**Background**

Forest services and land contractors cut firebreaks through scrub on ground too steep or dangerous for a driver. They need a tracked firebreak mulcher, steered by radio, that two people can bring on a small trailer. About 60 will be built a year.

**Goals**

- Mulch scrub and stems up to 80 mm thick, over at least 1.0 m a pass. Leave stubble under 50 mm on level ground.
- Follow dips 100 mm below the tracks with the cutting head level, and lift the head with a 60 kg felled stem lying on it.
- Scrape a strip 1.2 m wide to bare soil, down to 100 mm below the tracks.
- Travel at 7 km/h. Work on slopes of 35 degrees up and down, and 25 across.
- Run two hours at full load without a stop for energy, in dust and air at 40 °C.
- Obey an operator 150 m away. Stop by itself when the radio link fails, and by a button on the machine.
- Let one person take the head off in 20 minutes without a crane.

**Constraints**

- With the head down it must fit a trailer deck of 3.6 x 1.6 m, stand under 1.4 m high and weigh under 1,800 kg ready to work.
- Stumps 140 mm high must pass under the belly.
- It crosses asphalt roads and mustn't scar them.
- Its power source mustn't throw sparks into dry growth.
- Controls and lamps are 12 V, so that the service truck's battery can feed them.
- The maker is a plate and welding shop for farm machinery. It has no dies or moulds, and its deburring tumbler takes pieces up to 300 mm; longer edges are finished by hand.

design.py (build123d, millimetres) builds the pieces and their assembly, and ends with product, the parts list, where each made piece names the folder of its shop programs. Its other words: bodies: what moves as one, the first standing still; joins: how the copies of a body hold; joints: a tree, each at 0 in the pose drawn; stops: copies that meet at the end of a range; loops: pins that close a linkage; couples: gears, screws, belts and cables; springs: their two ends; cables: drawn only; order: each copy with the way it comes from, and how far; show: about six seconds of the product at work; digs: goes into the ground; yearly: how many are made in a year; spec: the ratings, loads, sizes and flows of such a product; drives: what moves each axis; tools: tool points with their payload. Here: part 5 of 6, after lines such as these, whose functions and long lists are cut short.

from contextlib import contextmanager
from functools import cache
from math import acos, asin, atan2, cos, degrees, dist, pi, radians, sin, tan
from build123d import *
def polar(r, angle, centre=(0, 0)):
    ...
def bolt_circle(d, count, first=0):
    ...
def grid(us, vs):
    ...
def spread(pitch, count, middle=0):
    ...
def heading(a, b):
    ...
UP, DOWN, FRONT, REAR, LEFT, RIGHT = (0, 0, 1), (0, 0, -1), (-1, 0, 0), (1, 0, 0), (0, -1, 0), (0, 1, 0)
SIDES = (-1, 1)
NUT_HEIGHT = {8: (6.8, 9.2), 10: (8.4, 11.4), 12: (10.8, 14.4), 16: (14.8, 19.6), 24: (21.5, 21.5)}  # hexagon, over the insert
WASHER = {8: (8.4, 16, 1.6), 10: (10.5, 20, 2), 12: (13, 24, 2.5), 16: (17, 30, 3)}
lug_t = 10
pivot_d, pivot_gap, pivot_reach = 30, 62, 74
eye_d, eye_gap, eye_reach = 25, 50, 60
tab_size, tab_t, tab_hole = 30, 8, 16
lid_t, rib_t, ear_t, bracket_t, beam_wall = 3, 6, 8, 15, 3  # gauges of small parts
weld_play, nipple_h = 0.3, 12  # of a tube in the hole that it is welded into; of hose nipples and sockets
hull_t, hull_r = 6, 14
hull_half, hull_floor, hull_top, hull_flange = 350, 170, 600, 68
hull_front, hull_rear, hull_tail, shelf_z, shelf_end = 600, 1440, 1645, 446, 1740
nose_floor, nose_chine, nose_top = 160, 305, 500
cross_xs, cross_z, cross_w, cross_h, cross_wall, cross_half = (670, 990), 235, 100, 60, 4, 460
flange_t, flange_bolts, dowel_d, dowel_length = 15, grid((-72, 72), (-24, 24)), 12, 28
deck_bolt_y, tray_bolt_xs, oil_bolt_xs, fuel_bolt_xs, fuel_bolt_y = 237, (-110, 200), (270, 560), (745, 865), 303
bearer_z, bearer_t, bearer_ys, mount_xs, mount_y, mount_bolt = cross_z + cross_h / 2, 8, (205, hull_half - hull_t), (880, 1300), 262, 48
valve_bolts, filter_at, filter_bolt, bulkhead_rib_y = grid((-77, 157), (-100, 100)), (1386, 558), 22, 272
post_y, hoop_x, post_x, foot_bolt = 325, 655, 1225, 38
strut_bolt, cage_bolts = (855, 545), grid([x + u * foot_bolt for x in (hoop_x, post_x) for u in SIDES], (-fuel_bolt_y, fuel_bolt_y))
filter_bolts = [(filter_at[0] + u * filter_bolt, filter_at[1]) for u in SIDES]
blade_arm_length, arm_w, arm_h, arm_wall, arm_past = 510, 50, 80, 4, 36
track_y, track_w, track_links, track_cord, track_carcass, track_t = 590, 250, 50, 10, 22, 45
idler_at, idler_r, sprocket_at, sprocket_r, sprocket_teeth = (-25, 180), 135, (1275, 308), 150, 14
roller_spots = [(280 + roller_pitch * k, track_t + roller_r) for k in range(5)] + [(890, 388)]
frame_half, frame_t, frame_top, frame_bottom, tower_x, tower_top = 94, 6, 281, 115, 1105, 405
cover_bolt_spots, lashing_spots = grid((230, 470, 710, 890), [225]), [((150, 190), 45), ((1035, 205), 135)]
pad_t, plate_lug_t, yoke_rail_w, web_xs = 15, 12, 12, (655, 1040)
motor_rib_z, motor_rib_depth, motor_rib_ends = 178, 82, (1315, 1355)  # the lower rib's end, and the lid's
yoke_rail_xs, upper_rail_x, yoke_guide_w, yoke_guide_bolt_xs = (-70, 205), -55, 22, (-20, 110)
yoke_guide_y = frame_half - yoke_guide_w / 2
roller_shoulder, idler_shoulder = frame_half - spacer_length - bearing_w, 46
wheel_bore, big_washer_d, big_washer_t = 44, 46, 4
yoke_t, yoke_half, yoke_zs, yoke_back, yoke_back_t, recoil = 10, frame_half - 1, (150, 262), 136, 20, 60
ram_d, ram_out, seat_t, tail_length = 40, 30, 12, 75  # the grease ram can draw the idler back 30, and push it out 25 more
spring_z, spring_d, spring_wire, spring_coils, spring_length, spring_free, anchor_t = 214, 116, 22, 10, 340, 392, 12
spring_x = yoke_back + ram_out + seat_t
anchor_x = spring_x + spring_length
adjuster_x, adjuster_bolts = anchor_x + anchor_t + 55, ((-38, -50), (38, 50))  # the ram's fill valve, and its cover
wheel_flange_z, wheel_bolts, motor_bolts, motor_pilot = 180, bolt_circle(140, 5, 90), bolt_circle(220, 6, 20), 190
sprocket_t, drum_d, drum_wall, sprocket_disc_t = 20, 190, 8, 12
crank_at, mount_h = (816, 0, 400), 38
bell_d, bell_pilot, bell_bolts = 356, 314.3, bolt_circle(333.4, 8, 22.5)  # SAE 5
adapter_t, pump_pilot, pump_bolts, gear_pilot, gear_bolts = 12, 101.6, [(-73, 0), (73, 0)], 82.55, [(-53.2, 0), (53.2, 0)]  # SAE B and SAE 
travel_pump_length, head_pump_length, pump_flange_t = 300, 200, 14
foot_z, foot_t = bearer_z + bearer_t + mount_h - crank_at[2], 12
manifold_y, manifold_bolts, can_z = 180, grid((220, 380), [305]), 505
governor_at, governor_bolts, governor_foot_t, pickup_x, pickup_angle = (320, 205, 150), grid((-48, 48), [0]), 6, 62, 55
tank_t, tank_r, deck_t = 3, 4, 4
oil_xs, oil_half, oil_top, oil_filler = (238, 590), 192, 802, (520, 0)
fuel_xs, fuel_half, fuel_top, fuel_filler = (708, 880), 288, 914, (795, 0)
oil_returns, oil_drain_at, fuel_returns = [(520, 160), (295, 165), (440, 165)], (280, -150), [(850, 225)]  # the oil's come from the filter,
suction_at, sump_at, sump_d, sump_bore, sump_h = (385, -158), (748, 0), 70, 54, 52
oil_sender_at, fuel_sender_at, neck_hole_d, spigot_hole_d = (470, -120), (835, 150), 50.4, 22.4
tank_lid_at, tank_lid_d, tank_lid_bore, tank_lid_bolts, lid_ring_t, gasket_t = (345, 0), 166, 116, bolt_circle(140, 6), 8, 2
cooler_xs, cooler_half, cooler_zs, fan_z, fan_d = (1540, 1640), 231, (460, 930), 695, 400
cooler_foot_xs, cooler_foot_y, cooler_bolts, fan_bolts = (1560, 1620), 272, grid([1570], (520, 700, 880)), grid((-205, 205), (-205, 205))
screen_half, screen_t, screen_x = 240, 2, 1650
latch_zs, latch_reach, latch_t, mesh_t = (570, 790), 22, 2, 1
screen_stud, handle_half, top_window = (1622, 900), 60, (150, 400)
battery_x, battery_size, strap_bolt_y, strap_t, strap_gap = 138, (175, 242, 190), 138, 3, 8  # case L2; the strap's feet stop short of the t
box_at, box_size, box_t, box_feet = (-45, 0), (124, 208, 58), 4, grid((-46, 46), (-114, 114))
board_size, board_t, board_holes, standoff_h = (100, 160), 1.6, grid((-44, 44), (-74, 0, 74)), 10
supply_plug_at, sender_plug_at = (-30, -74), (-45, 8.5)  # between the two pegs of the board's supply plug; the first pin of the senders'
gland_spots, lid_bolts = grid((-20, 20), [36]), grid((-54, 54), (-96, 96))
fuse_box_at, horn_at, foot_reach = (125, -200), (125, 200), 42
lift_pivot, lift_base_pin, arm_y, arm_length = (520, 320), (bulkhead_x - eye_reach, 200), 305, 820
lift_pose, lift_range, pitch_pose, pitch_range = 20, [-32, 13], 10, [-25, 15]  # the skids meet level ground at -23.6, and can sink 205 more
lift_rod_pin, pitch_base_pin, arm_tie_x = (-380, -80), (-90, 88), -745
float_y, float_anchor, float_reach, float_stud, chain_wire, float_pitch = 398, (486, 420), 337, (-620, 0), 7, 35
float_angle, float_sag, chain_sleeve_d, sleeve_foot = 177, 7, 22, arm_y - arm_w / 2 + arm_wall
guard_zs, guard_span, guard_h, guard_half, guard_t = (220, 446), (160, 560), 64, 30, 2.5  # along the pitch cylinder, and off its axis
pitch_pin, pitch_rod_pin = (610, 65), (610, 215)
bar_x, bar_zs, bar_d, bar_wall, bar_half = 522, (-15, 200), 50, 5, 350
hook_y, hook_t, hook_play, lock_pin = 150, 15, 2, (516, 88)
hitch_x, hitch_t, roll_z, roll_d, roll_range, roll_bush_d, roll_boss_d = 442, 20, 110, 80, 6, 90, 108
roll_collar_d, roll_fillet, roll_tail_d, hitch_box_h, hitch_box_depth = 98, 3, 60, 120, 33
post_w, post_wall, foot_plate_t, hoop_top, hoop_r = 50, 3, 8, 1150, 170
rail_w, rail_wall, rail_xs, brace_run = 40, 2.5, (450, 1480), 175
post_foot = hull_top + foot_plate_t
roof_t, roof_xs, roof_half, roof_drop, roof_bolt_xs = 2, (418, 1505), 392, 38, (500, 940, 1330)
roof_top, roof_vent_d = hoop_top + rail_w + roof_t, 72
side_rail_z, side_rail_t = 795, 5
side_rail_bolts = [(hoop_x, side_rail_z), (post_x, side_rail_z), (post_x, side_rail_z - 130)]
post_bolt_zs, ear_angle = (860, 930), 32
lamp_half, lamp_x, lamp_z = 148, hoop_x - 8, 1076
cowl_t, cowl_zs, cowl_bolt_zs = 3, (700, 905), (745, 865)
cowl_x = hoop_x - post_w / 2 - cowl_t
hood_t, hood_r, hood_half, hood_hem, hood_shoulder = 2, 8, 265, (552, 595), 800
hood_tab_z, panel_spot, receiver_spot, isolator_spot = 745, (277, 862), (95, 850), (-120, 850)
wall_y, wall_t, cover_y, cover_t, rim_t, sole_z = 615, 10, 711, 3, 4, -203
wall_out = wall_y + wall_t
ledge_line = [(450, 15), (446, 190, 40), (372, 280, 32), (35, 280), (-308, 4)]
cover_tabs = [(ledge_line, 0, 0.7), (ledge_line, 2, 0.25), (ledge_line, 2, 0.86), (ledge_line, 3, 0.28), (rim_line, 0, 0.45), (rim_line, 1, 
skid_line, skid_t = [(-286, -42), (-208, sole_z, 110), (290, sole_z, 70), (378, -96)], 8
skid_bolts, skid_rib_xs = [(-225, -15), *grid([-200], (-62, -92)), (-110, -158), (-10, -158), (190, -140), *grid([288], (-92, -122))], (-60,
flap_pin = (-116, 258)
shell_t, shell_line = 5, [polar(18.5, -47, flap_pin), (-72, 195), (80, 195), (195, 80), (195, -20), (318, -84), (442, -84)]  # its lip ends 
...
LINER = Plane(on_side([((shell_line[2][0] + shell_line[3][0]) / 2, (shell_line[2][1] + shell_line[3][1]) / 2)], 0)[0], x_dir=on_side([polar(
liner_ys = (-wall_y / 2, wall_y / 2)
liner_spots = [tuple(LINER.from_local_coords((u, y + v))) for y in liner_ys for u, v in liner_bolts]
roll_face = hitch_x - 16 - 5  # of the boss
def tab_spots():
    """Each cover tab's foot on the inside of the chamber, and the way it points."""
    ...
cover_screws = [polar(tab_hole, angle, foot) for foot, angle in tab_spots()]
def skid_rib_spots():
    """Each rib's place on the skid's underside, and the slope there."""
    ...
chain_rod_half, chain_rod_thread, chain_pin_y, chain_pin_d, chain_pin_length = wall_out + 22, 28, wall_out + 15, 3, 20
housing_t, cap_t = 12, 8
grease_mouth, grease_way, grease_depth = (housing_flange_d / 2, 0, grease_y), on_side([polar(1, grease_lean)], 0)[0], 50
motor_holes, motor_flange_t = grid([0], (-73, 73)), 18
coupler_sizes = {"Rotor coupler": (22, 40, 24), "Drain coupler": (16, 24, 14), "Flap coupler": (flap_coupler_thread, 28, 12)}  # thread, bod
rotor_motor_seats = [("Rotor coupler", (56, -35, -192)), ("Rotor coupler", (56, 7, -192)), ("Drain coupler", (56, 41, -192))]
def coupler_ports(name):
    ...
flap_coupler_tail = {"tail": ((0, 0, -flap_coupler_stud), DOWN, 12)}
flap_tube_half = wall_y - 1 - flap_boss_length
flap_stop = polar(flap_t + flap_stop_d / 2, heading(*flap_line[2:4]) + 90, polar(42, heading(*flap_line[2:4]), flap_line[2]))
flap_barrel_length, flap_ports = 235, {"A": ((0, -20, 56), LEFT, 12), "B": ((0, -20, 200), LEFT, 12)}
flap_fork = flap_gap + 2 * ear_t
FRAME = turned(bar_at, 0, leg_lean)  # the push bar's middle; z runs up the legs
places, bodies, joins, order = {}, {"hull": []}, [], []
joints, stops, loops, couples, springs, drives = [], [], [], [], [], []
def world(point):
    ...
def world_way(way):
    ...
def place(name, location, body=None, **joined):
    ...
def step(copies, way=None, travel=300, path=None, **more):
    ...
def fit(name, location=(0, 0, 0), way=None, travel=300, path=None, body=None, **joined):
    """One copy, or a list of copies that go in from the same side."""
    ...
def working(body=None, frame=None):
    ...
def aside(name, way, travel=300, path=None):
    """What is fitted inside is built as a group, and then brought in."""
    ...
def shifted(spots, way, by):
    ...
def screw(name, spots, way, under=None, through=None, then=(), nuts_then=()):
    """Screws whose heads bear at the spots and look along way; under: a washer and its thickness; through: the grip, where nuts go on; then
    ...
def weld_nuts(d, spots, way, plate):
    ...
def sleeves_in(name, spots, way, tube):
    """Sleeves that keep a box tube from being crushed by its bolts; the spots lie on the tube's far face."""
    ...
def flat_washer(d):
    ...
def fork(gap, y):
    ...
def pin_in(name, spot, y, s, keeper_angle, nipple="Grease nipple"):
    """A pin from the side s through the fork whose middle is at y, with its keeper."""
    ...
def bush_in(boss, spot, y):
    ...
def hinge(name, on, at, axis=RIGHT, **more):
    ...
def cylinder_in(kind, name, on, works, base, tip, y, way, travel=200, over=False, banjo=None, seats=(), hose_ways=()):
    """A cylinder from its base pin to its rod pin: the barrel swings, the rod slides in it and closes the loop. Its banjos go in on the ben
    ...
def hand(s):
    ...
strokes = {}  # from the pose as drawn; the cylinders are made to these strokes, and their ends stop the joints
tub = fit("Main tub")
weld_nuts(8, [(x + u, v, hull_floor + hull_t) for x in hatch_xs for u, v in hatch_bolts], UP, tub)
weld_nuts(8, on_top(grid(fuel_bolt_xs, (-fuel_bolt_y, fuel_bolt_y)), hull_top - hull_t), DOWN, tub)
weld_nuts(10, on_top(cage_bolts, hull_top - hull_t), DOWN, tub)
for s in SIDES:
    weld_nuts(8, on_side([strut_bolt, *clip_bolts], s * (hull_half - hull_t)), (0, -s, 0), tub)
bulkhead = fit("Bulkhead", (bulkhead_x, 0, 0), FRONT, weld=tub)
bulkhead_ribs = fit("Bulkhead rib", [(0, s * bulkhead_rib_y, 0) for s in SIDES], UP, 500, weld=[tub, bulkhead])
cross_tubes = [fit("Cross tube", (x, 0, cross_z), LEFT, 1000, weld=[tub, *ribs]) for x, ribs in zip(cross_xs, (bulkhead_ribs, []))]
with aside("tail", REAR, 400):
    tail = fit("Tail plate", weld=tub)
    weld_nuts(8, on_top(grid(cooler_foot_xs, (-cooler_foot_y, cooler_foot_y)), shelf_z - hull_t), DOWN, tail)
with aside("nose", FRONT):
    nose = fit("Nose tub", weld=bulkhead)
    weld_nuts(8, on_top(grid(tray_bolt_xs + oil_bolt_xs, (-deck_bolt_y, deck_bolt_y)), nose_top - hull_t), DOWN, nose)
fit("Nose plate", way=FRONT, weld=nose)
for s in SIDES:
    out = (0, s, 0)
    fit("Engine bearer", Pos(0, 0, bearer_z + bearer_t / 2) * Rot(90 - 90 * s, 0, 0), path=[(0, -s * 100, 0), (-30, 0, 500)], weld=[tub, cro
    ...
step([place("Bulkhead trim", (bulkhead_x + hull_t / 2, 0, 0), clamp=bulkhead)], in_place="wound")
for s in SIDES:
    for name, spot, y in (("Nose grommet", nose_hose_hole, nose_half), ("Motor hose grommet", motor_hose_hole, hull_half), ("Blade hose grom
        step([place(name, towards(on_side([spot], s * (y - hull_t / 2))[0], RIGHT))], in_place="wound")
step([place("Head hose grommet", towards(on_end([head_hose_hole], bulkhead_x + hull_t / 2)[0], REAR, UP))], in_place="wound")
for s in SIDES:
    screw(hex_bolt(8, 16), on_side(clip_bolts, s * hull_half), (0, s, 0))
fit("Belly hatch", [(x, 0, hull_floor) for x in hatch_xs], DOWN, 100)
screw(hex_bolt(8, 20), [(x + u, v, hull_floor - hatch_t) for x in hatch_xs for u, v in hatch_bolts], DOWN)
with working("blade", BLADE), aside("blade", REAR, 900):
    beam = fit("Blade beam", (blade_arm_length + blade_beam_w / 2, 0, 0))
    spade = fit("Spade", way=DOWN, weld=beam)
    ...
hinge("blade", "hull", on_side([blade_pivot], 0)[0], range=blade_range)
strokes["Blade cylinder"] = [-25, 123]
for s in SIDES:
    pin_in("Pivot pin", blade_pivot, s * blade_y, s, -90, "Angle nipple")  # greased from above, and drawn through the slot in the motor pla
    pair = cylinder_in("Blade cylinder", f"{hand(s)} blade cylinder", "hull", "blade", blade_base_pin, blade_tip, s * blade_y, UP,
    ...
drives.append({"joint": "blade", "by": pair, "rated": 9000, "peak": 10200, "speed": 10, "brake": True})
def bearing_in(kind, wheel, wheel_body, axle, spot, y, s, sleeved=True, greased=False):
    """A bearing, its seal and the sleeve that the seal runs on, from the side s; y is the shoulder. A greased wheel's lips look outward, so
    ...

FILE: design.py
for s in SIDES:
    side, out, inward = hand(s), (0, s, 0), (0, -s, 0)
    plate_y, frame_face, guide_z = frame_half + frame_t / 2, frame_half + frame_t, frame_top - frame_t - yoke_rail_w / 2
    with working("hull", Pos(0, s * track_y, 0)):
        with aside(f"{side} track frame", out, 400):
            inner = fit("Inner track plate", (0, -s * plate_y, 0))
            with aside(f"{side} frame top", UP):
                top = fit("Frame top", weld=inner)
                weld_nuts(8, [(adjuster_x + u, v, frame_top - frame_t) for u, v in adjuster_bolts], DOWN, top)
            webs = fit("Frame web", on_top(grid(web_xs, [0]), 0), out, weld=[inner, top])
            anchor = fit("Spring anchor", (anchor_x, 0, 0), out, weld=[inner, top])
            fit("Anchor rib", (anchor_x, s * (spring_d / 2 + 12), frame_top - frame_t), out, weld=[anchor, top])
            fit("Yoke rail", (0, -s * (frame_half - yoke_rail_w / 2), yoke_zs[0] - yoke_rail_w / 2 - 0.5), out, weld=inner)
            fit("Yoke guide", (0, -s * yoke_guide_y, guide_z), out, weld=inner)
            fit("Plate lug", on_side(cover_bolt_spots, s * (frame_half - plate_lug_t / 2)), out, weld=top)
            fit("Frame pad", (cross_xs[0], -s * (frame_face + pad_t / 2), cross_z), inward, weld=inner)
            motor_plate = fit("Motor plate", (0, -s * (frame_face + pad_t / 2), 0), inward, weld=inner)
            fit("Motor rib", Pos(0, 0, motor_rib_z + frame_t / 2) * Rot(90 + 90 * s, 0, 0), out, weld=[motor_plate, inner, webs[1]])
            fit("Tower lid", Pos(0, 0, tower_top - frame_t / 2) * Rot(90 + 90 * s, 0, 0), out, weld=[motor_plate, inner, top])

            # Five rollers carry the machine, the sixth the track's upper run
            rollers = []
            for k, spot in enumerate(roller_spots, 1):
                name, middle = f"{side} roller {k}", towards(on_side([spot], 0)[0], RIGHT)
                with aside(name, DOWN if spot[1] < frame_top else UP):
                    rollers.append(fit("Roller", middle, body=name))
                    axle = fit("Roller axle", middle, LEFT, 200)
                    for u in SIDES:
                        bearing_in("Wheel", rollers[-1], name, axle, spot, roller_shoulder, u)
                screw(hex_bolt(12, 30), on_side([spot], -s * frame_face), inward, ("Axle washer", big_washer_t))
                hinge(name, "hull", on_side([spot], 0)[0])

            # Wheel motor and sprocket; a tooth stands in each window of the track
            tooth_angle = stations(track_wheels, track_cord, track_links)[2][1]
            wheel_at = lambda y: towards((sprocket_at[0], s * y, sprocket_at[1]), out, on_side([polar(1, tooth_angle)], 0)[0])
            motor = [place(f"{side.title()} wheel motor case", towards(on_side([sprocket_at], -s * frame_face)[0], out)), place(f"{side.title()} wheel motor hub", wheel_at(-frame_face), f"{side} sprocket")]
            step(motor, inward, 300)
            screw(cap_screw(12, 30), [(sprocket_at[0] + u, -s * frame_face, sprocket_at[1] + v) for u, v in motor_bolts], out)
            with working(f"{side} sprocket"):
                with aside(f"{side} sprocket", out, 200):
                    teeth = fit("Sprocket ring", wheel_at(0))
                    drum = fit("Sprocket drum", wheel_at(sprocket_t / 2), out, weld=teeth)
                    fit("Sprocket disc", wheel_at(disc_y), out, weld=drum)
                screw(hex_bolt(12, 25), [tuple((wheel_at(disc_y + sprocket_disc_t) * Pos(*p)).position) for p in wheel_bolts], out)
            hinge(f"{side} sprocket", "hull", on_side([sprocket_at], 0)[0])

        # The frame hangs on its dowels, and is bolted from its open side
        screw(hex_bolt(12, 40), [(x + u, -s * frame_half, cross_z + v) for x in cross_xs for u, v in flange_bolts], out, flat_washer(12), then=[(0, s * 300, 0)])

        # The idler in its yoke: the nuts set the spring's preload once, and the grease ram sets the track's slack
        with working(f"{side} yoke"):
            on_spring = lambda x: towards((x, 0, spring_z), REAR, RIGHT)
            with aside(f"{side} yoke", FRONT, 800):
                yoke = fit("Yoke back", (yoke_back, 0, spring_z))
                for leg, u in (("Tapped yoke leg", -s), ("Yoke leg", s)):
                    fit(leg, (0, u * (yoke_half - yoke_t / 2), 0), (0, u, 0), weld=yoke)
                with aside(f"{side} idler", FRONT):
                    idler = fit("Idler", towards(on_side([idler_at], 0)[0], out, FRONT), body=f"{side} idler")
                    fit("Idler spacer", towards(on_side([idler_at], -idler_shoulder)[0], RIGHT), LEFT, 150)
                    for u in SIDES:
                        bearing_in("Idler", idler, f"{side} idler", [], idler_at, idler_shoulder, u, sleeved=u != s, greased=True)
                    with working(f"{side} idler", places["Idler"][-1]):
                        fit("Grease nipple", towards(idler_nipple, idler_nipple_way), idler_nipple_way, 8)
                fit("Idler axle", towards(on_side([idler_at], 0)[0], out), out, 200)
                barrel = place("Adjuster barrel", on_spring(spring_x))
                step([barrel, place("Adjuster ram", on_spring(yoke_back))], REAR, 40)
                spring = fit("Track spring", on_spring(spring_x), REAR, 450)
            nuts = [fit(nut(24), on_spring(anchor_x + anchor_t + run), path=[(tail_length + 3 - run, 0, 0), (0, s * 300, 0)]) for run in (0, NUT_HEIGHT[24][1])]
            fit("Fill valve", (adjuster_x, 0, spring_z + 12), UP, 100)
        joints.append({"name": f"{side} yoke", "type": "slide", "on": "hull", "moves": f"{side} yoke", "at": world((spring_x, 0, spring_z)), "axis": [1, 0, 0], "range": [0, recoil]})
        stops += [{"joint": f"{side} yoke", "at": 0, "between": [nuts[0], anchor]}, {"joint": f"{side} yoke", "at": recoil, "between": [barrel, anchor]}]
        springs.append({"copy": spring, "from": [f"{side} yoke", world((spring_x, 0, spring_z))], "to": ["hull", world((anchor_x, 0, spring_z))]})
        hinge(f"{side} idler", f"{side} yoke", on_side([idler_at], 0)[0])

        with aside(f"{side} outer plate", out):
            outer = fit("Outer track plate", (0, s * plate_y, 0))
            fit("Yoke rail", (0, s * (frame_half - yoke_rail_w / 2), yoke_zs[0] - yoke_rail_w / 2 - 0.5), inward, weld=outer)
            fit("Yoke guide", (0, s * yoke_guide_y, guide_z), inward, weld=outer)
            fit("Lashing ring", [towards(on_side([spot], s * frame_face)[0], out, on_side([polar(1, angle)], 0)[0]) for spot, angle in lashing_spots], out, weld=outer)
        screw(hex_bolt(12, 30), on_side(roller_spots, s * frame_face), out, ("Axle washer", big_washer_t))
        screw(hex_bolt(10, 20), on_side(cover_bolt_spots, s * frame_face), out)
        screw(hex_bolt(8, 16), on_top(grid(yoke_guide_bolt_xs, (-yoke_guide_y, yoke_guide_y)), frame_top), UP)
        fit("Adjuster cover", (adjuster_x, 0, frame_top), UP, 60)
        screw(hex_bolt(8, 20), [(adjuster_x + u, v, frame_top + lid_t) for u, v in adjuster_bolts], UP)
        track = place("Track", (0, 0, 0))
        step([track], in_place="wound")
    couples += [{"follows": name, "drive": f"{side} sprocket", "between": [wheel, teeth], "belt": track} for name, wheel in [(f"{side} idler", idler)] + [(f"{side} roller {k}", r) for k, r in enumerate(rollers, 1)]]
    # 322 cc at 250 and 325 bar and 90%; 132 rpm is 8 km/h; both pull 14.4 kN, and a slope of 55 degrees asks 12
    drives.append({"joint": f"{side} sprocket", "by": motor, "rated": 1150, "peak": 1500, "speed": 790, "brake": True})


# ---- Valve block and filter, then the engine with its pumps
fit("Oil filter", (filter_at[0], hull_half - hull_t, filter_at[1]), path=[(0, -80, 0), (0, 0, 400)])
screw(hex_bolt(8, 16), on_side(filter_bolts, hull_half), RIGHT)
fit("Valve block", (0, 0, nose_floor + hull_t), UP, 500)
screw(hex_bolt(6, 16), on_top(valve_bolts, nose_floor + hull_t + valve_foot_t), UP)
fit("Accumulator", Pos(0, 0, nose_floor + hull_t) * Pos(*accumulator_seat), UP, 500)
mount_spots = on_top(grid(mount_xs, (-mount_y, mount_y)), bearer_z + bearer_t)
for spot in mount_spots:
    fit("Engine mount", spot, path=[(0, 0, 20), (0, -spot[1] / 5, 0), (0, 0, 450)])
    screw(hex_bolt(8, 12), [(spot[0] + s * mount_bolt, spot[1], spot[2] + 4) for s in SIDES], UP, then=[(0, 0, 30), (0, -spot[1] / 5, 0), (0, 0, 450)])
with working("hull", Pos(*crank_at)):
    with aside("power unit", UP, 900):
        fit("Engine")
        fit("Throttle actuator", governor_at, RIGHT, 40)
        screw(hex_bolt(6, 16), [(governor_at[0] + u, governor_at[1] + governor_foot_t, governor_at[2] + v) for u, v in governor_bolts], RIGHT)
        fit("Speed pickup", towards(pickup_seat, pickup_way), pickup_way, 30)
        fit("Pump coupling", way=FRONT, travel=60)
        screw(hex_bolt(10, 25), on_end(bolt_circle(222.3, 4, 45), 30), FRONT)
        fit("Pump adapter", way=FRONT, travel=40)
        screw(hex_bolt(10, 25), on_end(bell_bolts, -adapter_t), FRONT)
        face = -adapter_t
        for pump, length, spots, bolt in (("Travel pump", travel_pump_length, pump_bolts, hex_bolt(12, 30)), ("Head pump", head_pump_length, pump_bolts, hex_bolt(12, 30)), ("Gear pump", 0, gear_bolts, cap_screw(10, 30))):
            fit(pump, (face, 0, 0), FRONT, 60)
            screw(bolt, on_end(spots, face - pump_flange_t), FRONT)
            face -= length
    screw(hex_bolt(12, 25), on_top(engine_feet, foot_z + foot_t), UP)
    for s, can in zip(SIDES, ("Silencer", "Air cleaner")):
        fit(can, way=(0, s, 0))
        screw(hex_bolt(8, 16), on_side(manifold_bolts, s * (manifold_y + 5)), (0, s, 0))

# ---- Cooler, fan and dust screen
with aside("cooler", REAR, 400):
    fit("Cooler pack")
    at = towards((cooler_xs[0], 0, fan_z), FRONT)
    fan = [place("Fan shroud", at), place("Fan wheel", at, "fan")]
    step(fan, FRONT, 100)
    screw(hex_bolt(8, 16), [(cooler_xs[0] - 4, u, fan_z + v) for u, v in fan_bolts], FRONT)
    for s in SIDES:
        fit("Cooler spacer", [towards(p, (0, s, 0)) for p in on_side(cooler_bolts, s * cooler_half)], (0, s, 0), 30)
        with aside(f"{hand(s)} cooler post", (0, s, 0), 100):
            cooler_post = fit("Cooler post", Pos(sum(cooler_xs) / 2, 0, 0) * Rot(0, 0, 90 - 90 * s))
            weld_nuts(5, on_side([*grid([screen_x - latch_reach], latch_zs), screen_stud], s * (screen_half - lid_t)), (0, -s, 0), cooler_post)
        screw(hex_bolt(8, 20), on_side(cooler_bolts, s * screen_half), (0, s, 0))
        screw(cap_screw(5, 8), on_side([screen_stud], s * screen_half), (0, s, 0))
screw(hex_bolt(8, 20), on_top(grid(cooler_foot_xs, (-cooler_foot_y, cooler_foot_y)), shelf_z + lid_t), UP)
hinge("fan", "hull", (cooler_xs[0], 0, fan_z), REAR)
# 8 cc at 52 and 80 bar, on the gear pump's 20 L a minute
drives.append({"joint": "fan", "by": fan, "rated": 6, "peak": 9, "speed": 14400})
with aside("dust screen", None, path=[(0, 0, 18), (300, 0, 0)]):
    wrap = fit("Screen wrap")
    fit("Rear mesh", Location(SCREEN.offset(-screen_t)), LEFT, 500, weld=wrap)  # spot welds
    fit("Top mesh", Location(SCREEN_TOP.offset(-screen_t)), LEFT, 500, weld=wrap)
    fit("Screen handle", Location(SCREEN_BROW), tuple(SCREEN_BROW.z_dir), 30)
    screw(pan_screw(5, 10), [tuple(SCREEN_BROW.from_local_coords((*p, -screen_t))) for p in handle_bolts], tuple(-SCREEN_BROW.z_dir))
    for s in SIDES:
        with aside(f"{hand(s)} screen side", (0, s, 0), 100):
            cheek = fit("Screen side", (0, s * (screen_half - screen_t / 2), 0), weld=wrap)
            weld_nuts(5, on_side(grid([screen_x + latch_reach], latch_zs), s * (screen_half - screen_t)), (0, -s, 0), cheek)
            fit("Screen hook", on_side([screen_stud], s * (screen_half + lid_t / 2))[0], (0, s, 0), 30, weld=cheek)
            fit("Side mesh", (0, s * (screen_half - screen_t - mesh_t / 2), 0), (0, -s, 0), 50)
            fit("Rivet", [towards(p, (0, s, 0)) for p in on_side(screen_rivets, s * screen_half)], (0, s, 0), 12)
for s in SIDES:
    fit("Screen latch", [towards((screen_x, s * screen_half, z), (0, s, 0)) * Rot(0, 0, 90 + 90 * s) for z in latch_zs], (0, s, 0), 30)
    screw(pan_screw(5, 10), on_side(grid((screen_x - latch_reach, screen_x + latch_reach), latch_zs), s * (screen_half + latch_t)), (0, s, 0))

# ---- Tanks
for name, xs, base, top_z, filler, sender, returns, bolts in (("Oil", oil_xs, nose_top, oil_top, oil_filler, oil_sender_at, oil_returns, grid(oil_bolt_xs, (-deck_bolt_y, deck_bolt_y))),
                                                            ("Fuel", fuel_xs, hull_top, fuel_top, fuel_filler, fuel_sender_at, fuel_returns, grid(fuel_bolt_xs, (-fuel_bolt_y, fuel_bolt_y)))):
    with aside(f"{name.lower()} tank", UP, 700):
        under = lambda spot: towards((*spot, base), DOWN, REAR)
        floor = fit(f"{name} tank floor", (0, 0, base))
        fit("Hose spigot", [under(spot) for spot in returns], DOWN, 30, weld=floor)
        shell = fit(f"{name} tank shell", (0, 0, base + deck_t), UP, weld=floor)
        for x, way in ((xs[0] + 6, FRONT), (xs[1] - 6, REAR)):
            fit(f"{name} tank end", (x, 0, base + deck_t), way, 50, weld=[floor, shell])
        fit("Filler neck", on_top([filler, sender], top_z), UP, 30, weld=shell)
        if name == "Oil":
            fit("Filler neck", under(suction_at), DOWN, 30, weld=floor)
            fit("Hose spigot", under(oil_drain_at), DOWN, 30, weld=floor)
            fit("Lid ring", (*tank_lid_at, top_z), UP, 30, weld=shell)
            fit("Suction cock", under(suction_at), DOWN, 180)
            fit("Drain cap", under(oil_drain_at), DOWN, 30)
            fit("Lid gasket", (*tank_lid_at, top_z + lid_ring_t), UP, 30)
            fit("Tank lid", (*tank_lid_at, top_z + lid_ring_t + gasket_t), UP, 30)
            screw(hex_bolt(6, 16), [(tank_lid_at[0] + u, tank_lid_at[1] + v, top_z + lid_ring_t + gasket_t + deck_t) for u, v in tank_lid_bolts], UP)
        else:
            sump = towards((*sump_at, base), DOWN, FRONT)
            fit("Fuel sump", sump, DOWN, 30, weld=floor)
            fit("Sump plug", sump * Pos(0, 0, sump_h), DOWN, 20)
            fit("Fuel cock", sump * towards(sump_outlet, RIGHT), RIGHT, 20)
        fit("Check valve", [under(spot) for spot in returns], DOWN, 30)
        fit("Filler cap", (*filler, top_z), UP, 30)
        fit("Level sender", towards((*sender, top_z), UP, REAR if sender == oil_sender_at else RIGHT), UP, 320)
    screw(hex_bolt(8, 20), on_top(bolts, base + deck_t), UP)

# ---- Battery and controls
tray_top = nose_top + deck_t
with aside("tray", None, path=[(0, 0, 12), (0, -600, 0)]):
    tray = fit("Front tray", (0, 0, nose_top))
    weld_nuts(8, on_top(strap_bolts, nose_top), DOWN, tray)
    weld_nuts(5, on_top(tray_screws, nose_top), DOWN, tray)
    step([place("Tray grommet", spot) for spot in on_top(tray_cable_holes, nose_top)], in_place="wound")  # pushed on along the edge
screw(hex_bolt(8, 20), on_top(grid(tray_bolt_xs, (-deck_bolt_y, deck_bolt_y)), tray_top), UP)
fit("Battery", (battery_x, 0, tray_top), UP, 400)
fit("Battery strap", (battery_x, 0, tray_top), UP, 400)
screw(hex_bolt(8, 25), on_top(strap_bolts, tray_top + strap_gap + strap_t), UP)  # 1.5 N m; more would bend the feet
with working("hull", Pos(*box_at, tray_top)):
    with aside("controller", UP, 300):
        fit("Control box")
        fit("Controller board", (0, 0, box_t + standoff_h), UP, 80)
        screw(pan_screw(3, 8), on_top(board_holes, box_t + standoff_h + board_t), UP)
        for s in SIDES:
            fit("Cable gland", [towards(p, (0, s, 0)) for p in on_side(gland_spots, s * box_size[1] / 2)], (0, s, 0), 20)
        fit("Control box lid", (0, 0, box_size[2]), UP, 30)
        screw(pan_screw(5, 12), on_top(lid_bolts, box_size[2] + box_t), UP)
    screw(pan_screw(5, 16), on_top(box_feet, box_t), UP)
for name, (x, y) in (("Fuse box", fuse_box_at), ("Horn", horn_at)):
    fit(name, (x, y, tray_top), UP)
    screw(pan_screw(5, 12), [(x + s * foot_reach, y, tray_top + 3) for s in SIDES], UP)


# ---- Lift arms, coupler and their cylinders
ARMS = turned(lift_pivot, 0, -lift_pose)
HEAD = ARMS * turned((-arm_length, 0), 0, -pitch_pose) * Pos(-pitch_pin[0], 0, -pitch_pin[1])
strokes.update({"Lift cylinder": [-65, 23], "Pitch cylinder": [-39, 65]})
with working("lift", ARMS), aside("lift arms", on_side([polar(1, 180)], 0)[0], 900):
    arm_tie = fit("Arm tie", towards((arm_tie_x, arm_w / 2 - arm_y, 0), RIGHT))
    bosses = []
    for s in SIDES:
        arm = fit("Lift arm", Pos(0, s * arm_y, 0) * Rot(90 - 90 * s, 0, 0), (0, s, 0), weld=arm_tie)
        bosses += [(fit("Pivot boss", towards((x, s * arm_y, 0), RIGHT), (0, s, 0), 100, weld=arm), x, s) for x in (0, -arm_length)]
        fit("Arm lug", [turned(lift_rod_pin, y, 90) for y in fork(eye_gap, s * arm_y)], DOWN, weld=arm)
        fit("Arm lug", [turned(pitch_base_pin, y, -90) for y in fork(eye_gap, s * arm_y)], UP, weld=arm)
        for x, way in ((arm_past, REAR), (-arm_length - arm_past, FRONT)):
            fit("Arm plug", towards((x, s * arm_y, 0), way), way, 20, press=arm)
    for boss, x, s in bosses:
        bush_in(boss, (x, 0), s * arm_y)
    for s in SIDES:
        screw(hex_bolt(12, 140), on_side([float_stud], s * (arm_y - arm_w / 2)), (0, -s, 0))
        name, tip = f"{hand(s)} pitch cylinder", (HEAD * turned(pitch_rod_pin, 0, 0)).position
        with working(frame=Location()):
            pitch_pair = cylinder_in("Pitch cylinder", name, "lift", "pitch", on_arm(pitch_base_pin), (tip.X, tip.Z), s * arm_y, (0.4, 0, 1), 120,
                                     banjo="Burst valve", seats=pitch_seats, hose_ways=[(0, *polar(1, -90 + s * turn)) for turn in (20, -5)])
        with working(name, places["Pitch cylinder barrel"][-1]):
            fit("Cylinder guard", way=REAR, travel=60)
            screw(hex_bolt(8, 12), [(guard_h + guard_t, 0, z) for z in guard_zs], REAR)
        pin_in("Cylinder pin", pitch_base_pin, s * arm_y, s, -90)
hinge("lift", "hull", on_side([lift_pivot], 0)[0], range=lift_range)
for s in SIDES:
    pin_in("Pivot pin", lift_pivot, s * arm_y, s, 0)
    pair = cylinder_in("Lift cylinder", f"{hand(s)} lift cylinder", "hull", "lift", lift_base_pin, on_arm(lift_rod_pin), s * arm_y, (-1, 0, -1), over=s < 0,
                       banjo="Burst valve", seats=lift_seats, hose_ways=[(s * cos(radians(lean)), 0, -sin(radians(lean))) for lean in (0, 25)])
    pin_in("Cylinder pin", lift_base_pin, s * arm_y, s, 0)
    with working("lift", ARMS):
        pin_in("Cylinder pin", lift_rod_pin, s * arm_y, s, 90)
# Two cylinders of 50 kN on a lever of 91 mm at the least; rated at 145 bar, peak at the relief's 160; 7 L a minute
drives.append({"joint": "lift", "by": pair, "rated": 8200, "peak": 9000, "speed": 10, "brake": True})

with working("pitch", HEAD):
    with aside("coupler", FRONT, 400):
        bars = fit("Coupler bar", [towards((bar_x, -bar_half, z), RIGHT) for z in bar_zs])
        for s in SIDES:
            fit("Lock plate", (0, s * (hook_y + hook_t / 2 + hook_play + lug_t / 2), 0), (0, s, 0), weld=bars)
            for y in fork(pivot_gap, arm_y):
                fit("Coupler cheek", (0, s * y, 0), (0, s, 0), weld=bars)
            for bar, z in zip(bars, bar_zs):
                fit("Bar plug", towards((bar_x, s * bar_half, z), (0, s, 0)), (0, s, 0), 20, press=bar)
    hinge("pitch", "lift", on_side([pitch_pin], 0)[0], range=pitch_range)
    for s in SIDES:
        pin_in("Pivot pin", pitch_pin, s * arm_y, s, 90)
    for s in SIDES:
        pin_in("Pivot pin", pitch_rod_pin, s * arm_y, s, -90)
# Two cylinders that pull 14 kN on a lever of 140 mm at the least; 6 L a minute
drives.append({"joint": "pitch", "by": pitch_pair, "rated": 3500, "peak": 3900, "speed": 16, "brake": True})

# ---- A spring and chain on each side draw taut 9 degrees down, and pull 1 kN with the skids on the ground; cylinders and accumulator carry the rest
for s in SIDES:
    out = (0, s, 0)
    with working("lift", ARMS):
        on_stud = lambda y: towards(on_side([float_stud], s * y)[0], out)
        fit("Chain sleeve", on_stud(sleeve_foot), out, 130)
        with working("lift", Location()):
            fit("Float chain", (0, s * float_y, 0), out, 40)
        fit(washer(12), on_stud(float_y + chain_wire / 2), out, 30)
        fit(nut(12), on_stud(float_y + chain_wire / 2 + WASHER[12][2]), out, 25)
    hooks = on_side(float_hooks, s * float_y)
    spring = fit("Float spring", towards(hooks[0], tuple(Vector(hooks[1]) - Vector(hooks[0])), RIGHT), out, 60)
    springs.append({"copy": spring, "from": ["hull", hooks[0]], "to": ["lift", hooks[1]]})


# ---- Cowl, cage, hood and canopy
with aside("cage", UP, 700):
    hoop = fit("Hoop", (hoop_x, 0, 0))
    sleeves_in("Post sleeve", on_end(grid((-post_y, post_y), cowl_bolt_zs), hoop_x + post_w / 2), FRONT, hoop)
    fit("Lamp lug", [(lamp_x, s * (lamp_half + rib_t / 2), lamp_z) for s in SIDES], DOWN, 100, weld=hoop)
    rail_z, rails = hoop_top + rail_w / 2, {}
    ties = [fit("Roof tie", (hoop_x, 0, rail_z), UP, weld=hoop), fit("Roof tie", (post_x, 0, rail_z), UP)]
    for s in SIDES:
        rail = rails[s] = fit("Roof rail", (0, s * post_y, rail_z), (0, s, 0), weld=ties)
        post = fit("Rear post", (post_x, s * post_y, 0), DOWN, weld=rail)
        sleeves_in("Post sleeve", on_end(grid([s * post_y], post_bolt_zs), post_x + post_w / 2), FRONT, post)
        fit("Hoop ear", Pos(hoop_x, s * (post_y - hoop_r), hoop_top - post_w / 2 - hoop_r) * Rot(0, 0, 90 - 90 * s), (0, s, 0), weld=hoop)
        screw(hex_bolt(10, 65), on_end(grid([s * post_y], post_bolt_zs), post_x - post_w / 2), FRONT, through=post_w)  # for side panels
        sleeves_in("Rail sleeve", on_top(grid(roof_bolt_xs, [s * post_y]), hoop_top), UP, rail)
        for spots, leg in ((side_rail_bolts[:1], hoop), (side_rail_bolts[1:], post)):
            sleeves_in("Post sleeve", on_side(spots, s * (post_y - post_w / 2)), (0, s, 0), leg)
        fit("Roof brace", turned((post_x + (post_w + brace_run) / 2, hoop_top - brace_run / 2), s * post_y, 45), (0, s, 0), weld=[rail, post])
        for x, leg in ((hoop_x, hoop), (post_x, post)):
            fit("Post foot", Pos(x, s * (post_y - 9), hull_top + foot_plate_t / 2) * Rot(90 - 90 * s, 0, 0), DOWN, weld=leg)
    for s, (x, way) in grid(SIDES, list(zip(rail_xs, (FRONT, REAR)))):
        fit("Rail plug", towards((x, s * post_y, rail_z), way), way, 20, press=rails[s])

for s in SIDES:
    out, y = (0, s, 0), s * (hull_half + side_rail_t)
    screw(cap_screw(10, 25), on_top([spot for spot in cage_bolts if s * spot[1] > 0], post_foot), UP)
    fit("Side rail", (0, s * (hull_half + side_rail_t / 2), 0), path=[(0, 0, 150), (0, s * 400, 0)])
    for spot in side_rail_bolts:
        screw(hex_bolt(10, 70), on_side([spot], y), out, through=post_w + side_rail_t, nuts_then=[(38, 0, 0), (0, 0, 200), (0, s * 300, 0)] * (spot[0] == hoop_x))
    screw(hex_bolt(8, 20), on_side([strut_bolt], y), out)
with aside("cowl", UP, path=[(-35, 0, 0), (0, 0, 110), (-20, 0, 50), (-500, 0, 0)]):
    cowl = fit("Cowl", (cowl_x, 0, 0))
    fit("Screw tab", [towards((cowl_x, s * (hood_half - hood_t), hood_tab_z), (0, s, 0), FRONT) for s in SIDES], FRONT, 40, weld=cowl)
    for name, (y, z), reach in (("Receiver", receiver_spot, 45), ("Isolator", isolator_spot, 26)):
        fit(name, (cowl_x + cowl_t, y, z), REAR, 60)
        screw(pan_screw(5, 10), [(cowl_x, y + u * reach, z) for u in SIDES], FRONT)
for s in SIDES:
    screw(hex_bolt(10, 65), on_end(grid([s * post_y], cowl_bolt_zs), cowl_x), FRONT, through=post_w + cowl_t)
with aside("hood", UP, path=[(-12, 0, 0), (0, 0, 270), (-170, 0, 0), (0, 0, 500)]):
    hood = fit("Hood")
    with aside("grille", tuple(BROW.z_dir), 60):
        fit("Grille frame", Location(BROW), weld=hood)
        fit("Grille mesh", Location(BROW), tuple(-BROW.z_dir), 30)
        fit("Rivet", [Location(BROW) * Pos(*spot, hood_t) for spot in grille_rivets], tuple(BROW.z_dir), 12)
for s in SIDES:  # five screws, all from outside, free the hood for the oil filler, the battery and the fuses
    screw(hex_bolt(8, 12), on_side([hood_screw], s * hood_half), (0, s, 0))
screw(hex_bolt(6, 10), [tuple(BROW.from_local_coords((*p, hood_t))) for p in brow_bolts], tuple(BROW.z_dir))
fit("Display", (cowl_x, -panel_spot[0], panel_spot[1]), path=[(-20, 0, 0), (0, -300, 0)])
screw(pan_screw(5, 10), [(cowl_x + cowl_t, -panel_spot[0], panel_spot[1] + v) for v in (-24, 24)], REAR, then=[(0, 40, 0), (0, 0, 110), (-300, 0, 0)])
fit("Stop button", towards((cowl_x, *panel_spot), FRONT), FRONT, 60)
fit("Button nut", towards((cowl_x + cowl_t, *panel_spot), REAR), path=[(56, 0, 0), (0, 0, 120), (0, 300, 0)])
fit("Lamp bar", (lamp_x, 0, lamp_z), FRONT, 100)
for s in SIDES:
    screw(hex_bolt(8, 16), [(lamp_x, s * (lamp_half + rib_t), lamp_z)], (0, s, 0))
fit("Canopy", (0, 0, roof_top), UP, 200)
screw(hex_bolt(8, 55), on_top(grid(roof_bolt_xs, (-post_y, post_y)), roof_top), UP, through=rail_w + roof_t)


# ---- The head is built aside
with working("roll", HEAD), aside("head", None, path=[(0, 0, 48), (-700, 0, 0)]):
    shell = fit("Shell")
    head_beam = fit("Head beam", on_side([head_beam_at], 0)[0], UP, weld=shell)
    tower_back = fit("Tower back", (tower_xs[1], 0, 0), UP, weld=head_beam)
    ribs = [fit("Tower rib", (0, s * (tower_y + 3), 0), (0, s, 0), 800, weld=[shell, head_beam, tower_back]) for s in SIDES]
    tower_front = fit("Tower front", (tower_xs[0], 0, 0), UP, weld=ribs)
    roll_boss = fit("Roll boss", towards((roll_face, 0, roll_z), FRONT), REAR, weld=[tower_front, tower_back])
    fit("Flap cylinder lug", [(0, s * (flap_gap / 2 + 4), 0) for s in SIDES], UP, weld=tower_front)
    walls = {}
    for s, rib in zip(SIDES, ribs):
        out = (0, s, 0)
        fit("Screw tab", [towards((x, s * tower_y, guard_top), UP, back(out)) for x, y in guard_bolts if y * s > 0], UP, weld=rib)
        fit("Spring lug", Pos(roll_hooks(s)[1][0], 0, 0) * Rot(0, 0, 90 - 90 * s), UP, weld=head_beam)
        wall = walls[s] = fit(f"{hand(s).title()} wall", (0, s * (wall_y + wall_t / 2), 0), out, weld=[shell, head_beam])
        ledge_plate = fit(f"{hand(s).title()} ledge", (0, s * wall_out, 0), out, weld=wall)
        rim = fit("Chamber rim", (0, s * (wall_out + cover_y) / 2, 0), out, weld=[wall, ledge_plate])
        fit("Frame lug", (0, s * (wall_out + leg_w + horn_t / 2), 0), out, weld=ledge_plate)
        slope = heading(ledge_line[4], ledge_line[3])
        fit("Nose gusset", turned(polar(80, slope, ledge_line[4]), s * wall_out, slope + 90) * Rot(90 - 90 * s, 0, 0), out, weld=[wall, ledge_plate])
        for (foot, angle), (line, *_) in zip(tab_spots(), cover_tabs):
            fit("Screw tab", towards(on_side([foot], s * cover_y)[0], out, on_side([polar(1, angle)], 0)[0]), out, 40, weld=ledge_plate if line is ledge_line else rim)
    belt_way = on_side([polar(1, belt_angle)], 0)[0]
    jack_foot = on_side([polar(dist((0, 0), motor_slot_at) - motor_nose_d / 2 - jack_gap, belt_angle)], wall_out)[0]
    fit("Jack tab", towards(jack_foot, back(belt_way), RIGHT), RIGHT, 120, weld=walls[1])
    past_lugs = [(0, -110, 0), (0, 0, 300)]
    for x, way in ((roll_face, REAR), (roll_face - roll_length, FRONT)):
        fit("Roll bush", towards((x, 0, roll_z), way), path=[tuple(Vector(way) * 44), *past_lugs], press=roll_boss)
    fit("Grease nipple", (roll_face - roll_length / 2, 0, roll_z + roll_boss_d / 2), UP, 8)

    # Wear parts
    for s in SIDES:
        fit("Wrap guard", (0, s * (wall_y - 3), 0), path=[(0, -s * 30, 0), (-500, 0, -300)])
        screw(hex_bolt(8, 16), on_side(wrap_ring_bolts, s * (wall_y - 6)), (0, -s, 0), flat_washer(8))
    fit("Wear liner", [Location(LINER) * Pos(0, y, -shell_t) for y in liner_ys], (-1, 0, -1), 500)
    screw(hex_bolt(6, 12), liner_spots, tuple(LINER.z_dir))
    fit("Counter-knife", (shell_line[3][0] - shell_t, 0, knife_z), path=[(-100, 0, 0), (0, 0, -400)])
    screw(hex_bolt(12, 20), on_end(grid(knife_bolt_ys, [knife_z]), shell_line[3][0]), REAR, flat_washer(12), then=[(0, 0, 400)])

    # The rotor: eighteen teeth, balanced by their places; the trim weights that it gets on the balancing machine are left off
    with working("rotor"):
        with aside("rotor", (-0.3, 0, -1), 500):
            tube = fit("Rotor tube", towards((0, 0, 0), RIGHT))
            tooth_frames = [Pos(0, y, 0) * Rot(0, tooth_step * k + tooth_shifts[k] - 20, 0) for k, y in enumerate(spread(tooth_pitch, tooth_count))]
            for at in tooth_frames:
                with working(frame=HEAD * at):
                    outward = on_side([polar(1, 141)], 0)[0]
                    crescents = fit("Crescent", [(0, s * (holder_w + crescent_t) / 2, 0) for s in SIDES], outward, weld=tube)
                    fit("Tooth holder", (0, 0, tooth_bolt_r), UP, 100, weld=crescents)
                    over_bridge = on_side([polar(1, bridge_angle + 10)], 0)[0]
                    fit("Crescent bridge", towards(on_side([polar(bridge_r, bridge_angle)], 0)[0], over_bridge, RIGHT), over_bridge, 60, weld=crescents)
            for s in SIDES:
                fit("Rotor end", towards((0, s * end_disc_y, 0), (0, s, 0)), (0, s, 0), 120, weld=tube)
                fit("Rotor disc", towards((0, s * (drum_half - 12), 0), (0, s, 0)), (0, s, 0), 40, weld=tube)
            for at in tooth_frames:
                with working(frame=HEAD * at):
                    fit("Tooth", towards((tooth_t, 0, tooth_seat), FRONT, LEFT), UP, 100)
                    screw(cap_screw(16, 70), [(-holder_l, 0, tooth_bolt_r)], FRONT)
    for s in SIDES:
        out, on_axis = (0, s, 0), lambda y: towards((0, s * y, 0), (0, s, 0))
        around = lambda spots, y: [tuple((on_axis(y) * Pos(*p)).position) for p in spots]
        with working("rotor"):
            stub = fit("Drive stub" if s > 0 else "Idle stub", on_axis(end_disc_y), out, 200)
            screw(cap_screw(12, 30), around(stub_bolts, end_disc_y + 15), out)
        clocked = lambda y: towards((0, s * y, 0), out, on_side([polar(1, grease_angle)], 0)[0])
        clocked_round = lambda spots, y: [tuple((clocked(y) * Pos(*p)).position) for p in spots]
        with aside(f"{hand(s)} bearing housing", out, 160):
            housing = fit("Bearing housing", clocked(wall_out))
            fit("Rotor seal", on_axis(race_y - 13), out, 70, press=housing)
        screw(hex_bolt(10, 25), clocked_round(housing_bolts, wall_out + housing_t), out, flat_washer(10))
        with working(frame=HEAD * clocked(wall_out) * towards(grease_mouth, grease_way)):
            fit("Grease pipe", way=UP, travel=grease_pipe_length + 20)
            fit("Grease nipple", (0, 0, grease_pipe_length), UP, 8)
        race = race_y + race_float * (s < 0)
        step([place("Rotor bearing inner ring", on_axis(race), "rotor", press=stub), place("Rotor bearing outer ring", on_axis(race))], out, 140)
        with working("rotor"):
            if s > 0:
                fit("Pulley spacer", on_axis(race_y + race_w), out, 120)
            else:
                fit("End plate", on_axis(race + race_w), out, 40)
                screw(hex_bolt(8, 20), around(end_bolts, race + race_w + stub_washer_t), out)
        cap = fit("Drive cap" if s > 0 else "Blind cap", clocked(wall_out + housing_t), out, 120)
        screw(hex_bolt(8, 20), clocked_round(cap_bolts, wall_out + housing_t + cap_t), out)
    fit("Cap seal", on_axis(wall_out + housing_t - 1), RIGHT, 80, press=cap)
    with working("rotor"):
        fit("Rotor key", on_axis(end_disc_y + key_z) * Pos(key_floor, 0, 0), REAR, 20)
        rotor_pulley = fit("Rotor pulley", on_axis(pulley_y), RIGHT, 80)
        screw(hex_bolt(12, 25), [(0, pulley_y + hub_w, 0)], RIGHT, ("Stub washer", stub_washer_t))
    hinge("rotor", "roll", (0, 0, 0))

    # Motor and belt; a jack screw pushes the motor along its slots, and it is clamped from inboard, where the pulley is not in the way
    on_motor = lambda y: towards(on_side([motor_at], y)[0], RIGHT, belt_way)
    with aside("rotor motor", None, path=[(0, -85, 0), (200, 0, 300)]):
        rotor_motor = [place("Rotor motor case", on_motor(motor_face)), place("Rotor motor shaft", on_motor(motor_face), "rotor motor")]
        step(rotor_motor)
        fit("Motor slide", on_motor(motor_face), RIGHT, 100)
    fit("Motor nut plate", on_motor(wall_out), RIGHT, 100)
    screw(hex_bolt(12, 55), on_side(motor_bolt_spots, motor_face - motor_flange_t), LEFT, flat_washer(12))
    for name, point in rotor_motor_seats:
        fit(name, on_motor(motor_face) * towards(point, REAR), belt_way, 20)
    on_jack = lambda run: towards(shifted(shifted([jack_foot], RIGHT, tab_hole), belt_way, run)[0], back(belt_way))
    with aside("jack screw", None, path=[tuple(Vector(belt_way) * -48), (0, 120, 0)]):
        fit(hex_bolt(8, jack_length), on_jack(belt_span - dist((0, 0), motor_slot_at) + jack_gap - jack_length))
        fit(nut(8), on_jack(0), belt_way, 60)
    with working("rotor motor"):
        motor_pulley = fit("Motor pulley", on_motor(pulley_y), RIGHT, 80)
        screw(hex_bolt(12, 20), on_side([motor_at], pulley_y + hub_w), RIGHT, ("Axle washer", big_washer_t))
    hinge("rotor motor", "roll", on_side([motor_at], 0)[0])
    belt = place("Belt", towards((0, pulley_y + pulley_w / 2, 0), RIGHT, belt_way))
    step([belt], in_place="wound")
    couples.append({"follows": "rotor motor", "drive": "rotor", "between": [motor_pulley, rotor_pulley], "belt": belt})
    # Rated at 260 bar; the belt can't slip, so the loop's relief at 280 bar limits the torque when the rotor jams
    drives.append({"joint": "rotor", "by": rotor_motor, "rated": 104, "peak": 112, "speed": 13200})

    # Covers, skids and chains
    for s in SIDES:
        out = (0, s, 0)
        with aside(f"{hand(s)} skid", out, 120):
            cheek = fit("Skid cheek", (0, s * (wall_out + 3), 0))
            sole = fit("Skid sole", (0, s * (wall_out + cover_y + cover_t) / 2, 0), DOWN, 100, weld=cheek)
            fit("Skid rib", [turned(spot, s * (wall_out + rib_t), lean) * Pos(0, 0, skid_t) * Rot(0, 0, 90 - 90 * s) for spot, lean in skid_rib_spots()], out, 120, weld=[cheek, sole])
        screw(hex_bolt(10, 16), on_side(skid_bolts, s * (wall_out + 6)), out)
        fit("Drive cover", (0, s * (cover_y + cover_t / 2), 0), out, 50)
        screw(hex_bolt(8, 12), on_side(cover_screws, s * (cover_y + cover_t)), out)
    plumb = lift_pose + pitch_pose
    curtain = fit("Curtain chain", [turned(chain_rod_at, y, plumb) for y in chain_ys], REAR, 100)
    chain_rod = fit("Chain rod", on_side([chain_rod_at], 0)[0], LEFT, 1300, linked=curtain)
    for s in SIDES:
        fit(nut(10), towards(on_side([chain_rod_at], s * wall_out)[0], (0, s, 0)), (0, s, 0), 30)
        fit("Spring pin", towards((chain_rod_at[0] - chain_pin_length / 2, s * chain_pin_y, chain_rod_at[1]), REAR), REAR, 30, press=chain_rod)

    # Flap
    flap_stops = []
    for s in SIDES:
        flap_stops.append(fit("Flap stop", towards(on_side([flap_stop], s * wall_y)[0], (0, -s, 0)), (0, -s, 0), 30))
        screw(hex_bolt(10, 25), on_side([flap_stop], s * (wall_y - flap_stop_h)), (0, -s, 0))
    on_hinge = lambda y, s: towards(on_side([flap_pin], s * y)[0], (0, s, 0))
    with working("flap"), aside("flap", (-1, 0, 1), 400):
        flap_tube = fit("Flap tube", on_hinge(-flap_tube_half, 1))
        for s in SIDES:
            fit("Flap lever", (0, s * (flap_gap / 2 + 4), 0), (0, s, 0), 650, weld=flap_tube)
        flap_ribs = [fit("Flap rib", (0, s * y, 0), (0, s, 0), 450, weld=flap_tube) for y in spread(370, 4)[2:] for s in SIDES]
        flap_bosses = [fit("Flap boss", on_hinge(flap_tube_half, s), (0, s, 0), 60, weld=flap_tube) for s in SIDES]
        flap = fit("Flap", way=(-1, 0, 0.6), weld=[flap_tube, *flap_ribs])
        for s, boss in zip(SIDES, flap_bosses):
            fit("Flap bush", on_hinge(wall_y - 21, s), (0, s, 0), 40, press=boss)
    for s in SIDES:
        out, at = (0, s, 0), towards(on_side([flap_pin], s * wall_out)[0], (0, s, 0), on_side([flap_plate_bolts[0]], 0)[0])
        with aside(f"{hand(s)} flap pivot", out, 80):
            flange = fit("Pivot flange", at)
            fit("Flap pivot", at, out, 80, weld=flange)
        screw(hex_bolt(8, 16), [(flap_pin[0] + u, s * (wall_out + 8), flap_pin[1] + v) for u, v in flap_plate_bolts], out)
    hinge("flap", "roll", on_side([flap_pin], 0)[0], range=[0, flap_open])
    stops.append({"joint": "flap", "at": 0, "between": [flap, flap_stops[0]]})
    strokes["Flap cylinder"] = [-78.5, 0.5]
    pair = cylinder_in("Flap cylinder", "flap cylinder", "roll", "flap", flap_base_pin, flap_lever, 0, UP)
    for body, spot in (("roll", flap_base_pin), ("flap", flap_lever)):
        with working(body):
            fit("Shoulder screw", towards(on_side([spot], -flap_fork / 2)[0], LEFT), LEFT, flap_fork + 21)
            fit(washer(12), towards(on_side([spot], flap_fork / 2)[0], RIGHT), RIGHT, 21)
            fit(nut(12), towards(on_side([spot], flap_fork / 2 + WASHER[12][2])[0], RIGHT), RIGHT, 19)
    fit("Flap coupler", [towards(p, RIGHT) for p in on_side(flap_coupler_spots, tower_y + rib_t)], RIGHT, 50)
    fit("Coupler nut", [towards(p, LEFT) for p in on_side(flap_coupler_spots, tower_y)], LEFT, 40)
    # It pulls 8.8 kN on a lever of 42 mm at the least; 2 L a minute. A stem that presses the open lip with 2.5 kN puts 12 kN on it, and it bears 12.9
    drives.append({"joint": "flap", "by": pair, "rated": 335, "peak": 370, "speed": 40, "brake": True})

    # The hitch, on which the head rolls between two springs
    with working("pitch"):
        with aside("hitch", REAR, 250):
            hitch = fit("Hitch plate", (hitch_x, 0, 0))
            roll_stub = fit("Roll stub", towards((hitch_x, 0, roll_z), FRONT), FRONT, weld=hitch)
            hitch_hooks = fit("Hitch hook", [(0, s * hook_y, 0) for s in SIDES], REAR, weld=hitch)
            hitch_ribs = fit("Hitch rib", [(hitch_x + hitch_t + (hitch_box_depth - ear_t) / 2, 0, roll_z + s * (hitch_box_h - ear_t) / 2) for s in SIDES], REAR, weld=[hitch, *hitch_hooks])
            fit("Hitch back", (hitch_x + hitch_t + hitch_box_depth, 0, roll_z), REAR, weld=[roll_stub, *hitch_ribs, *hitch_hooks])
        stub_end = roll_face - roll_length - 5.3
        screw(hex_bolt(16, 35), [(stub_end, 0, roll_z)], FRONT, ("Roll washer", roll_washer_t), then=past_lugs)
    joints.append({"name": "roll", "type": "hinge", "on": "pitch", "moves": "roll", "at": world((hitch_x, 0, roll_z)), "axis": world_way(REAR), "range": [-roll_range, roll_range], "holds_by": "load"})  # the ground tilts it
    stops += [{"joint": "roll", "at": s * roll_range, "between": [rib, hitch]} for s, rib in zip(SIDES, ribs)]
    for s in SIDES:
        hooks = roll_hooks(s)
        along = (Vector(hooks[1]) - Vector(hooks[0])).normalized()
        spring = fit(f"{hand(s).title()} roll spring", towards(hooks[0], tuple(along), Vector(REAR) - along * along.X), REAR, 60)
        springs.append({"copy": spring, "from": ["pitch", world(hooks[0])], "to": ["roll", world(hooks[1])]})
    fit("Top guard", way=UP, travel=100)
    screw(hex_bolt(8, 12), on_top(guard_bolts, guard_top + lid_t), UP)

    # Push frame
    with aside("push frame", on_side([polar(1, 90 + leg_lean)], 0)[0], 300):
        push_bar = fit("Push bar", FRAME)
        with working(frame=HEAD * FRAME):
            fit("Tine", [towards((-push_bar_w / 2, y, 0), on_side([polar(1, 180 - tine_mitre)], 0)[0], on_side([polar(1, 270 - tine_mitre)], 0)[0]) for y in tine_ys], FRONT, weld=push_bar)
            front_legs = fit("Front leg", [(0, s * leg_y, 0) for s in SIDES], DOWN, weld=push_bar)
            for s, leg in zip(SIDES, front_legs):
                fit("Frame gusset", Pos(-8, s * wall_out, -push_bar_w / 2) * Rot(0, 0, 90 + 90 * s), FRONT, weld=[push_bar, leg])
        for s, leg in zip(SIDES, front_legs):
            sleeves_in("Leg sleeve", on_side([front_pin], s * wall_out), (0, s, 0), leg)
            fit("Horn plate", (0, s * (wall_out + leg_w + horn_t / 2), 0), (0, s, 0), weld=[push_bar, leg])
            fit("Corner plate", (0, s * (wall_out - horn_t / 2), 0), on_side([polar(1, leg_lean)], 0)[0], 120, weld=leg)
    for s in SIDES:
        out, y = (0, s, 0), s * (wall_out + leg_w + horn_t)
        with aside(f"{hand(s)} stay", (1, 0, 0.8), 200):
            stay = fit("Rear stay", turned(rear_pins[1], s * leg_y, heading(rear_pins[1], top_pin) - 90))
            sleeves_in("Leg sleeve", on_side([rear_pins[1], top_pin], s * wall_out), out, stay)
        screw(hex_bolt(16, 90), on_side([front_pin, rear_pins[1]], y), out, through=horn_t + leg_w + wall_t)
        screw(hex_bolt(16, 90), on_side([top_pin], y), out, through=2 * horn_t + leg_w)

# ---- Two pins lock the hitch to the coupler
with working("pitch", HEAD):
    for s in SIDES:
        pin_in("Lock pin", lock_pin, s * (hook_y + hook_t / 2 + hook_play - lock_gap / 2), s, 90, None)


# ======================================================================== Hoses and wiring
cables = []
HOSE, BRAIDED, CLIPPED, LIVE, LOOM = "black rubber", "stainless steel", "#1c1c1e rubber", "red rubber", "black plastic"  # the first two have swaged ends, the third is pushed over a tail
terminals = {name: ((26 - battery_size[0] / 2, s * (battery_size[1] / 2 - 26), battery_size[2] - 3 - nipple_h), UP, 12) for name, s in (("plus", -1), ("minus", 1))}
terminals["earth"] = (tuple(Vector(terminals["minus"][0]) + Vector(nipple_h - 9, 0, 3)), FRONT, 8)
socket_lean, socket_y = 50, board_size[1] / 2 - 8  # the leads come down from the glands to the board's sockets
board_ports = {name: (tuple(Vector(x, s * socket_y, board_t + 4) - way * nipple_h), tuple(way), 10) for name, (s, (x, _)) in zip(("supply", "link", "valves", "pumps"), grid(SIDES, gland_spots))
               for way in [Vector(0, s * cos(radians(socket_lean)), sin(radians(socket_lean)))]}
board_ports["senders"] = ((sender_plug_at[0] + 1.5, sender_plug_at[1] + 7.5, board_t + 8.5 - nipple_h), UP, 6)
ports = {"Controller board": board_ports, "Engine": engine_ports, "Travel pump": travel_pump_ports, "Head pump": head_pump_ports, "Gear pump": gear_pump_ports, "Valve block": valve_ports, "Oil filter": filter_ports,
         "Cooler pack": cooler_ports, "Fan shroud": fan_ports, "Left wheel motor case": wheel_ports(-1), "Right wheel motor case": wheel_ports(1), **{name: coupler_ports(name) for name in coupler_sizes},
         "Burst valve": banjo_ports(*burst_valve_size), "Port elbow": banjo_ports(*elbow_size), "Flap cylinder barrel": flap_ports, "Check valve": check_valve_ports,
         "Throttle actuator": governor_ports, "Speed pickup": pickup_ports, "Level sender": sender_ports, "Suction cock": suction_ports, "Fuel cock": fuel_cock_ports,
         "Battery": terminals, "Isolator": isolator_ports, "Fuse box": fuse_box_ports, "Receiver": receiver_ports, "Display": display_ports, "Lamp bar": lamp_ports, "Horn": horn_ports,
         "Cable gland": {"inside": ((0, 0, nipple_h - 8), DOWN, 10)}, "Stop button": {"plug": ((0, 0, nipple_h - 44), DOWN, 8)}}
ports["Flap coupler"] |= flap_coupler_tail

def port(name, key, copy=1):
    """The body that carries this port, its mouth, the way it looks, and its size."""
    (point, way, d), at = ports[name][key], places[name][copy - 1]
    mouth = (at * Pos(Vector(point) + Vector(way) * nipple_h)).position
    return next(body for body, copies in bodies.items() if f"{name}-{copy}" in copies), mouth, (at * Pos(*way)).position - at.position, d
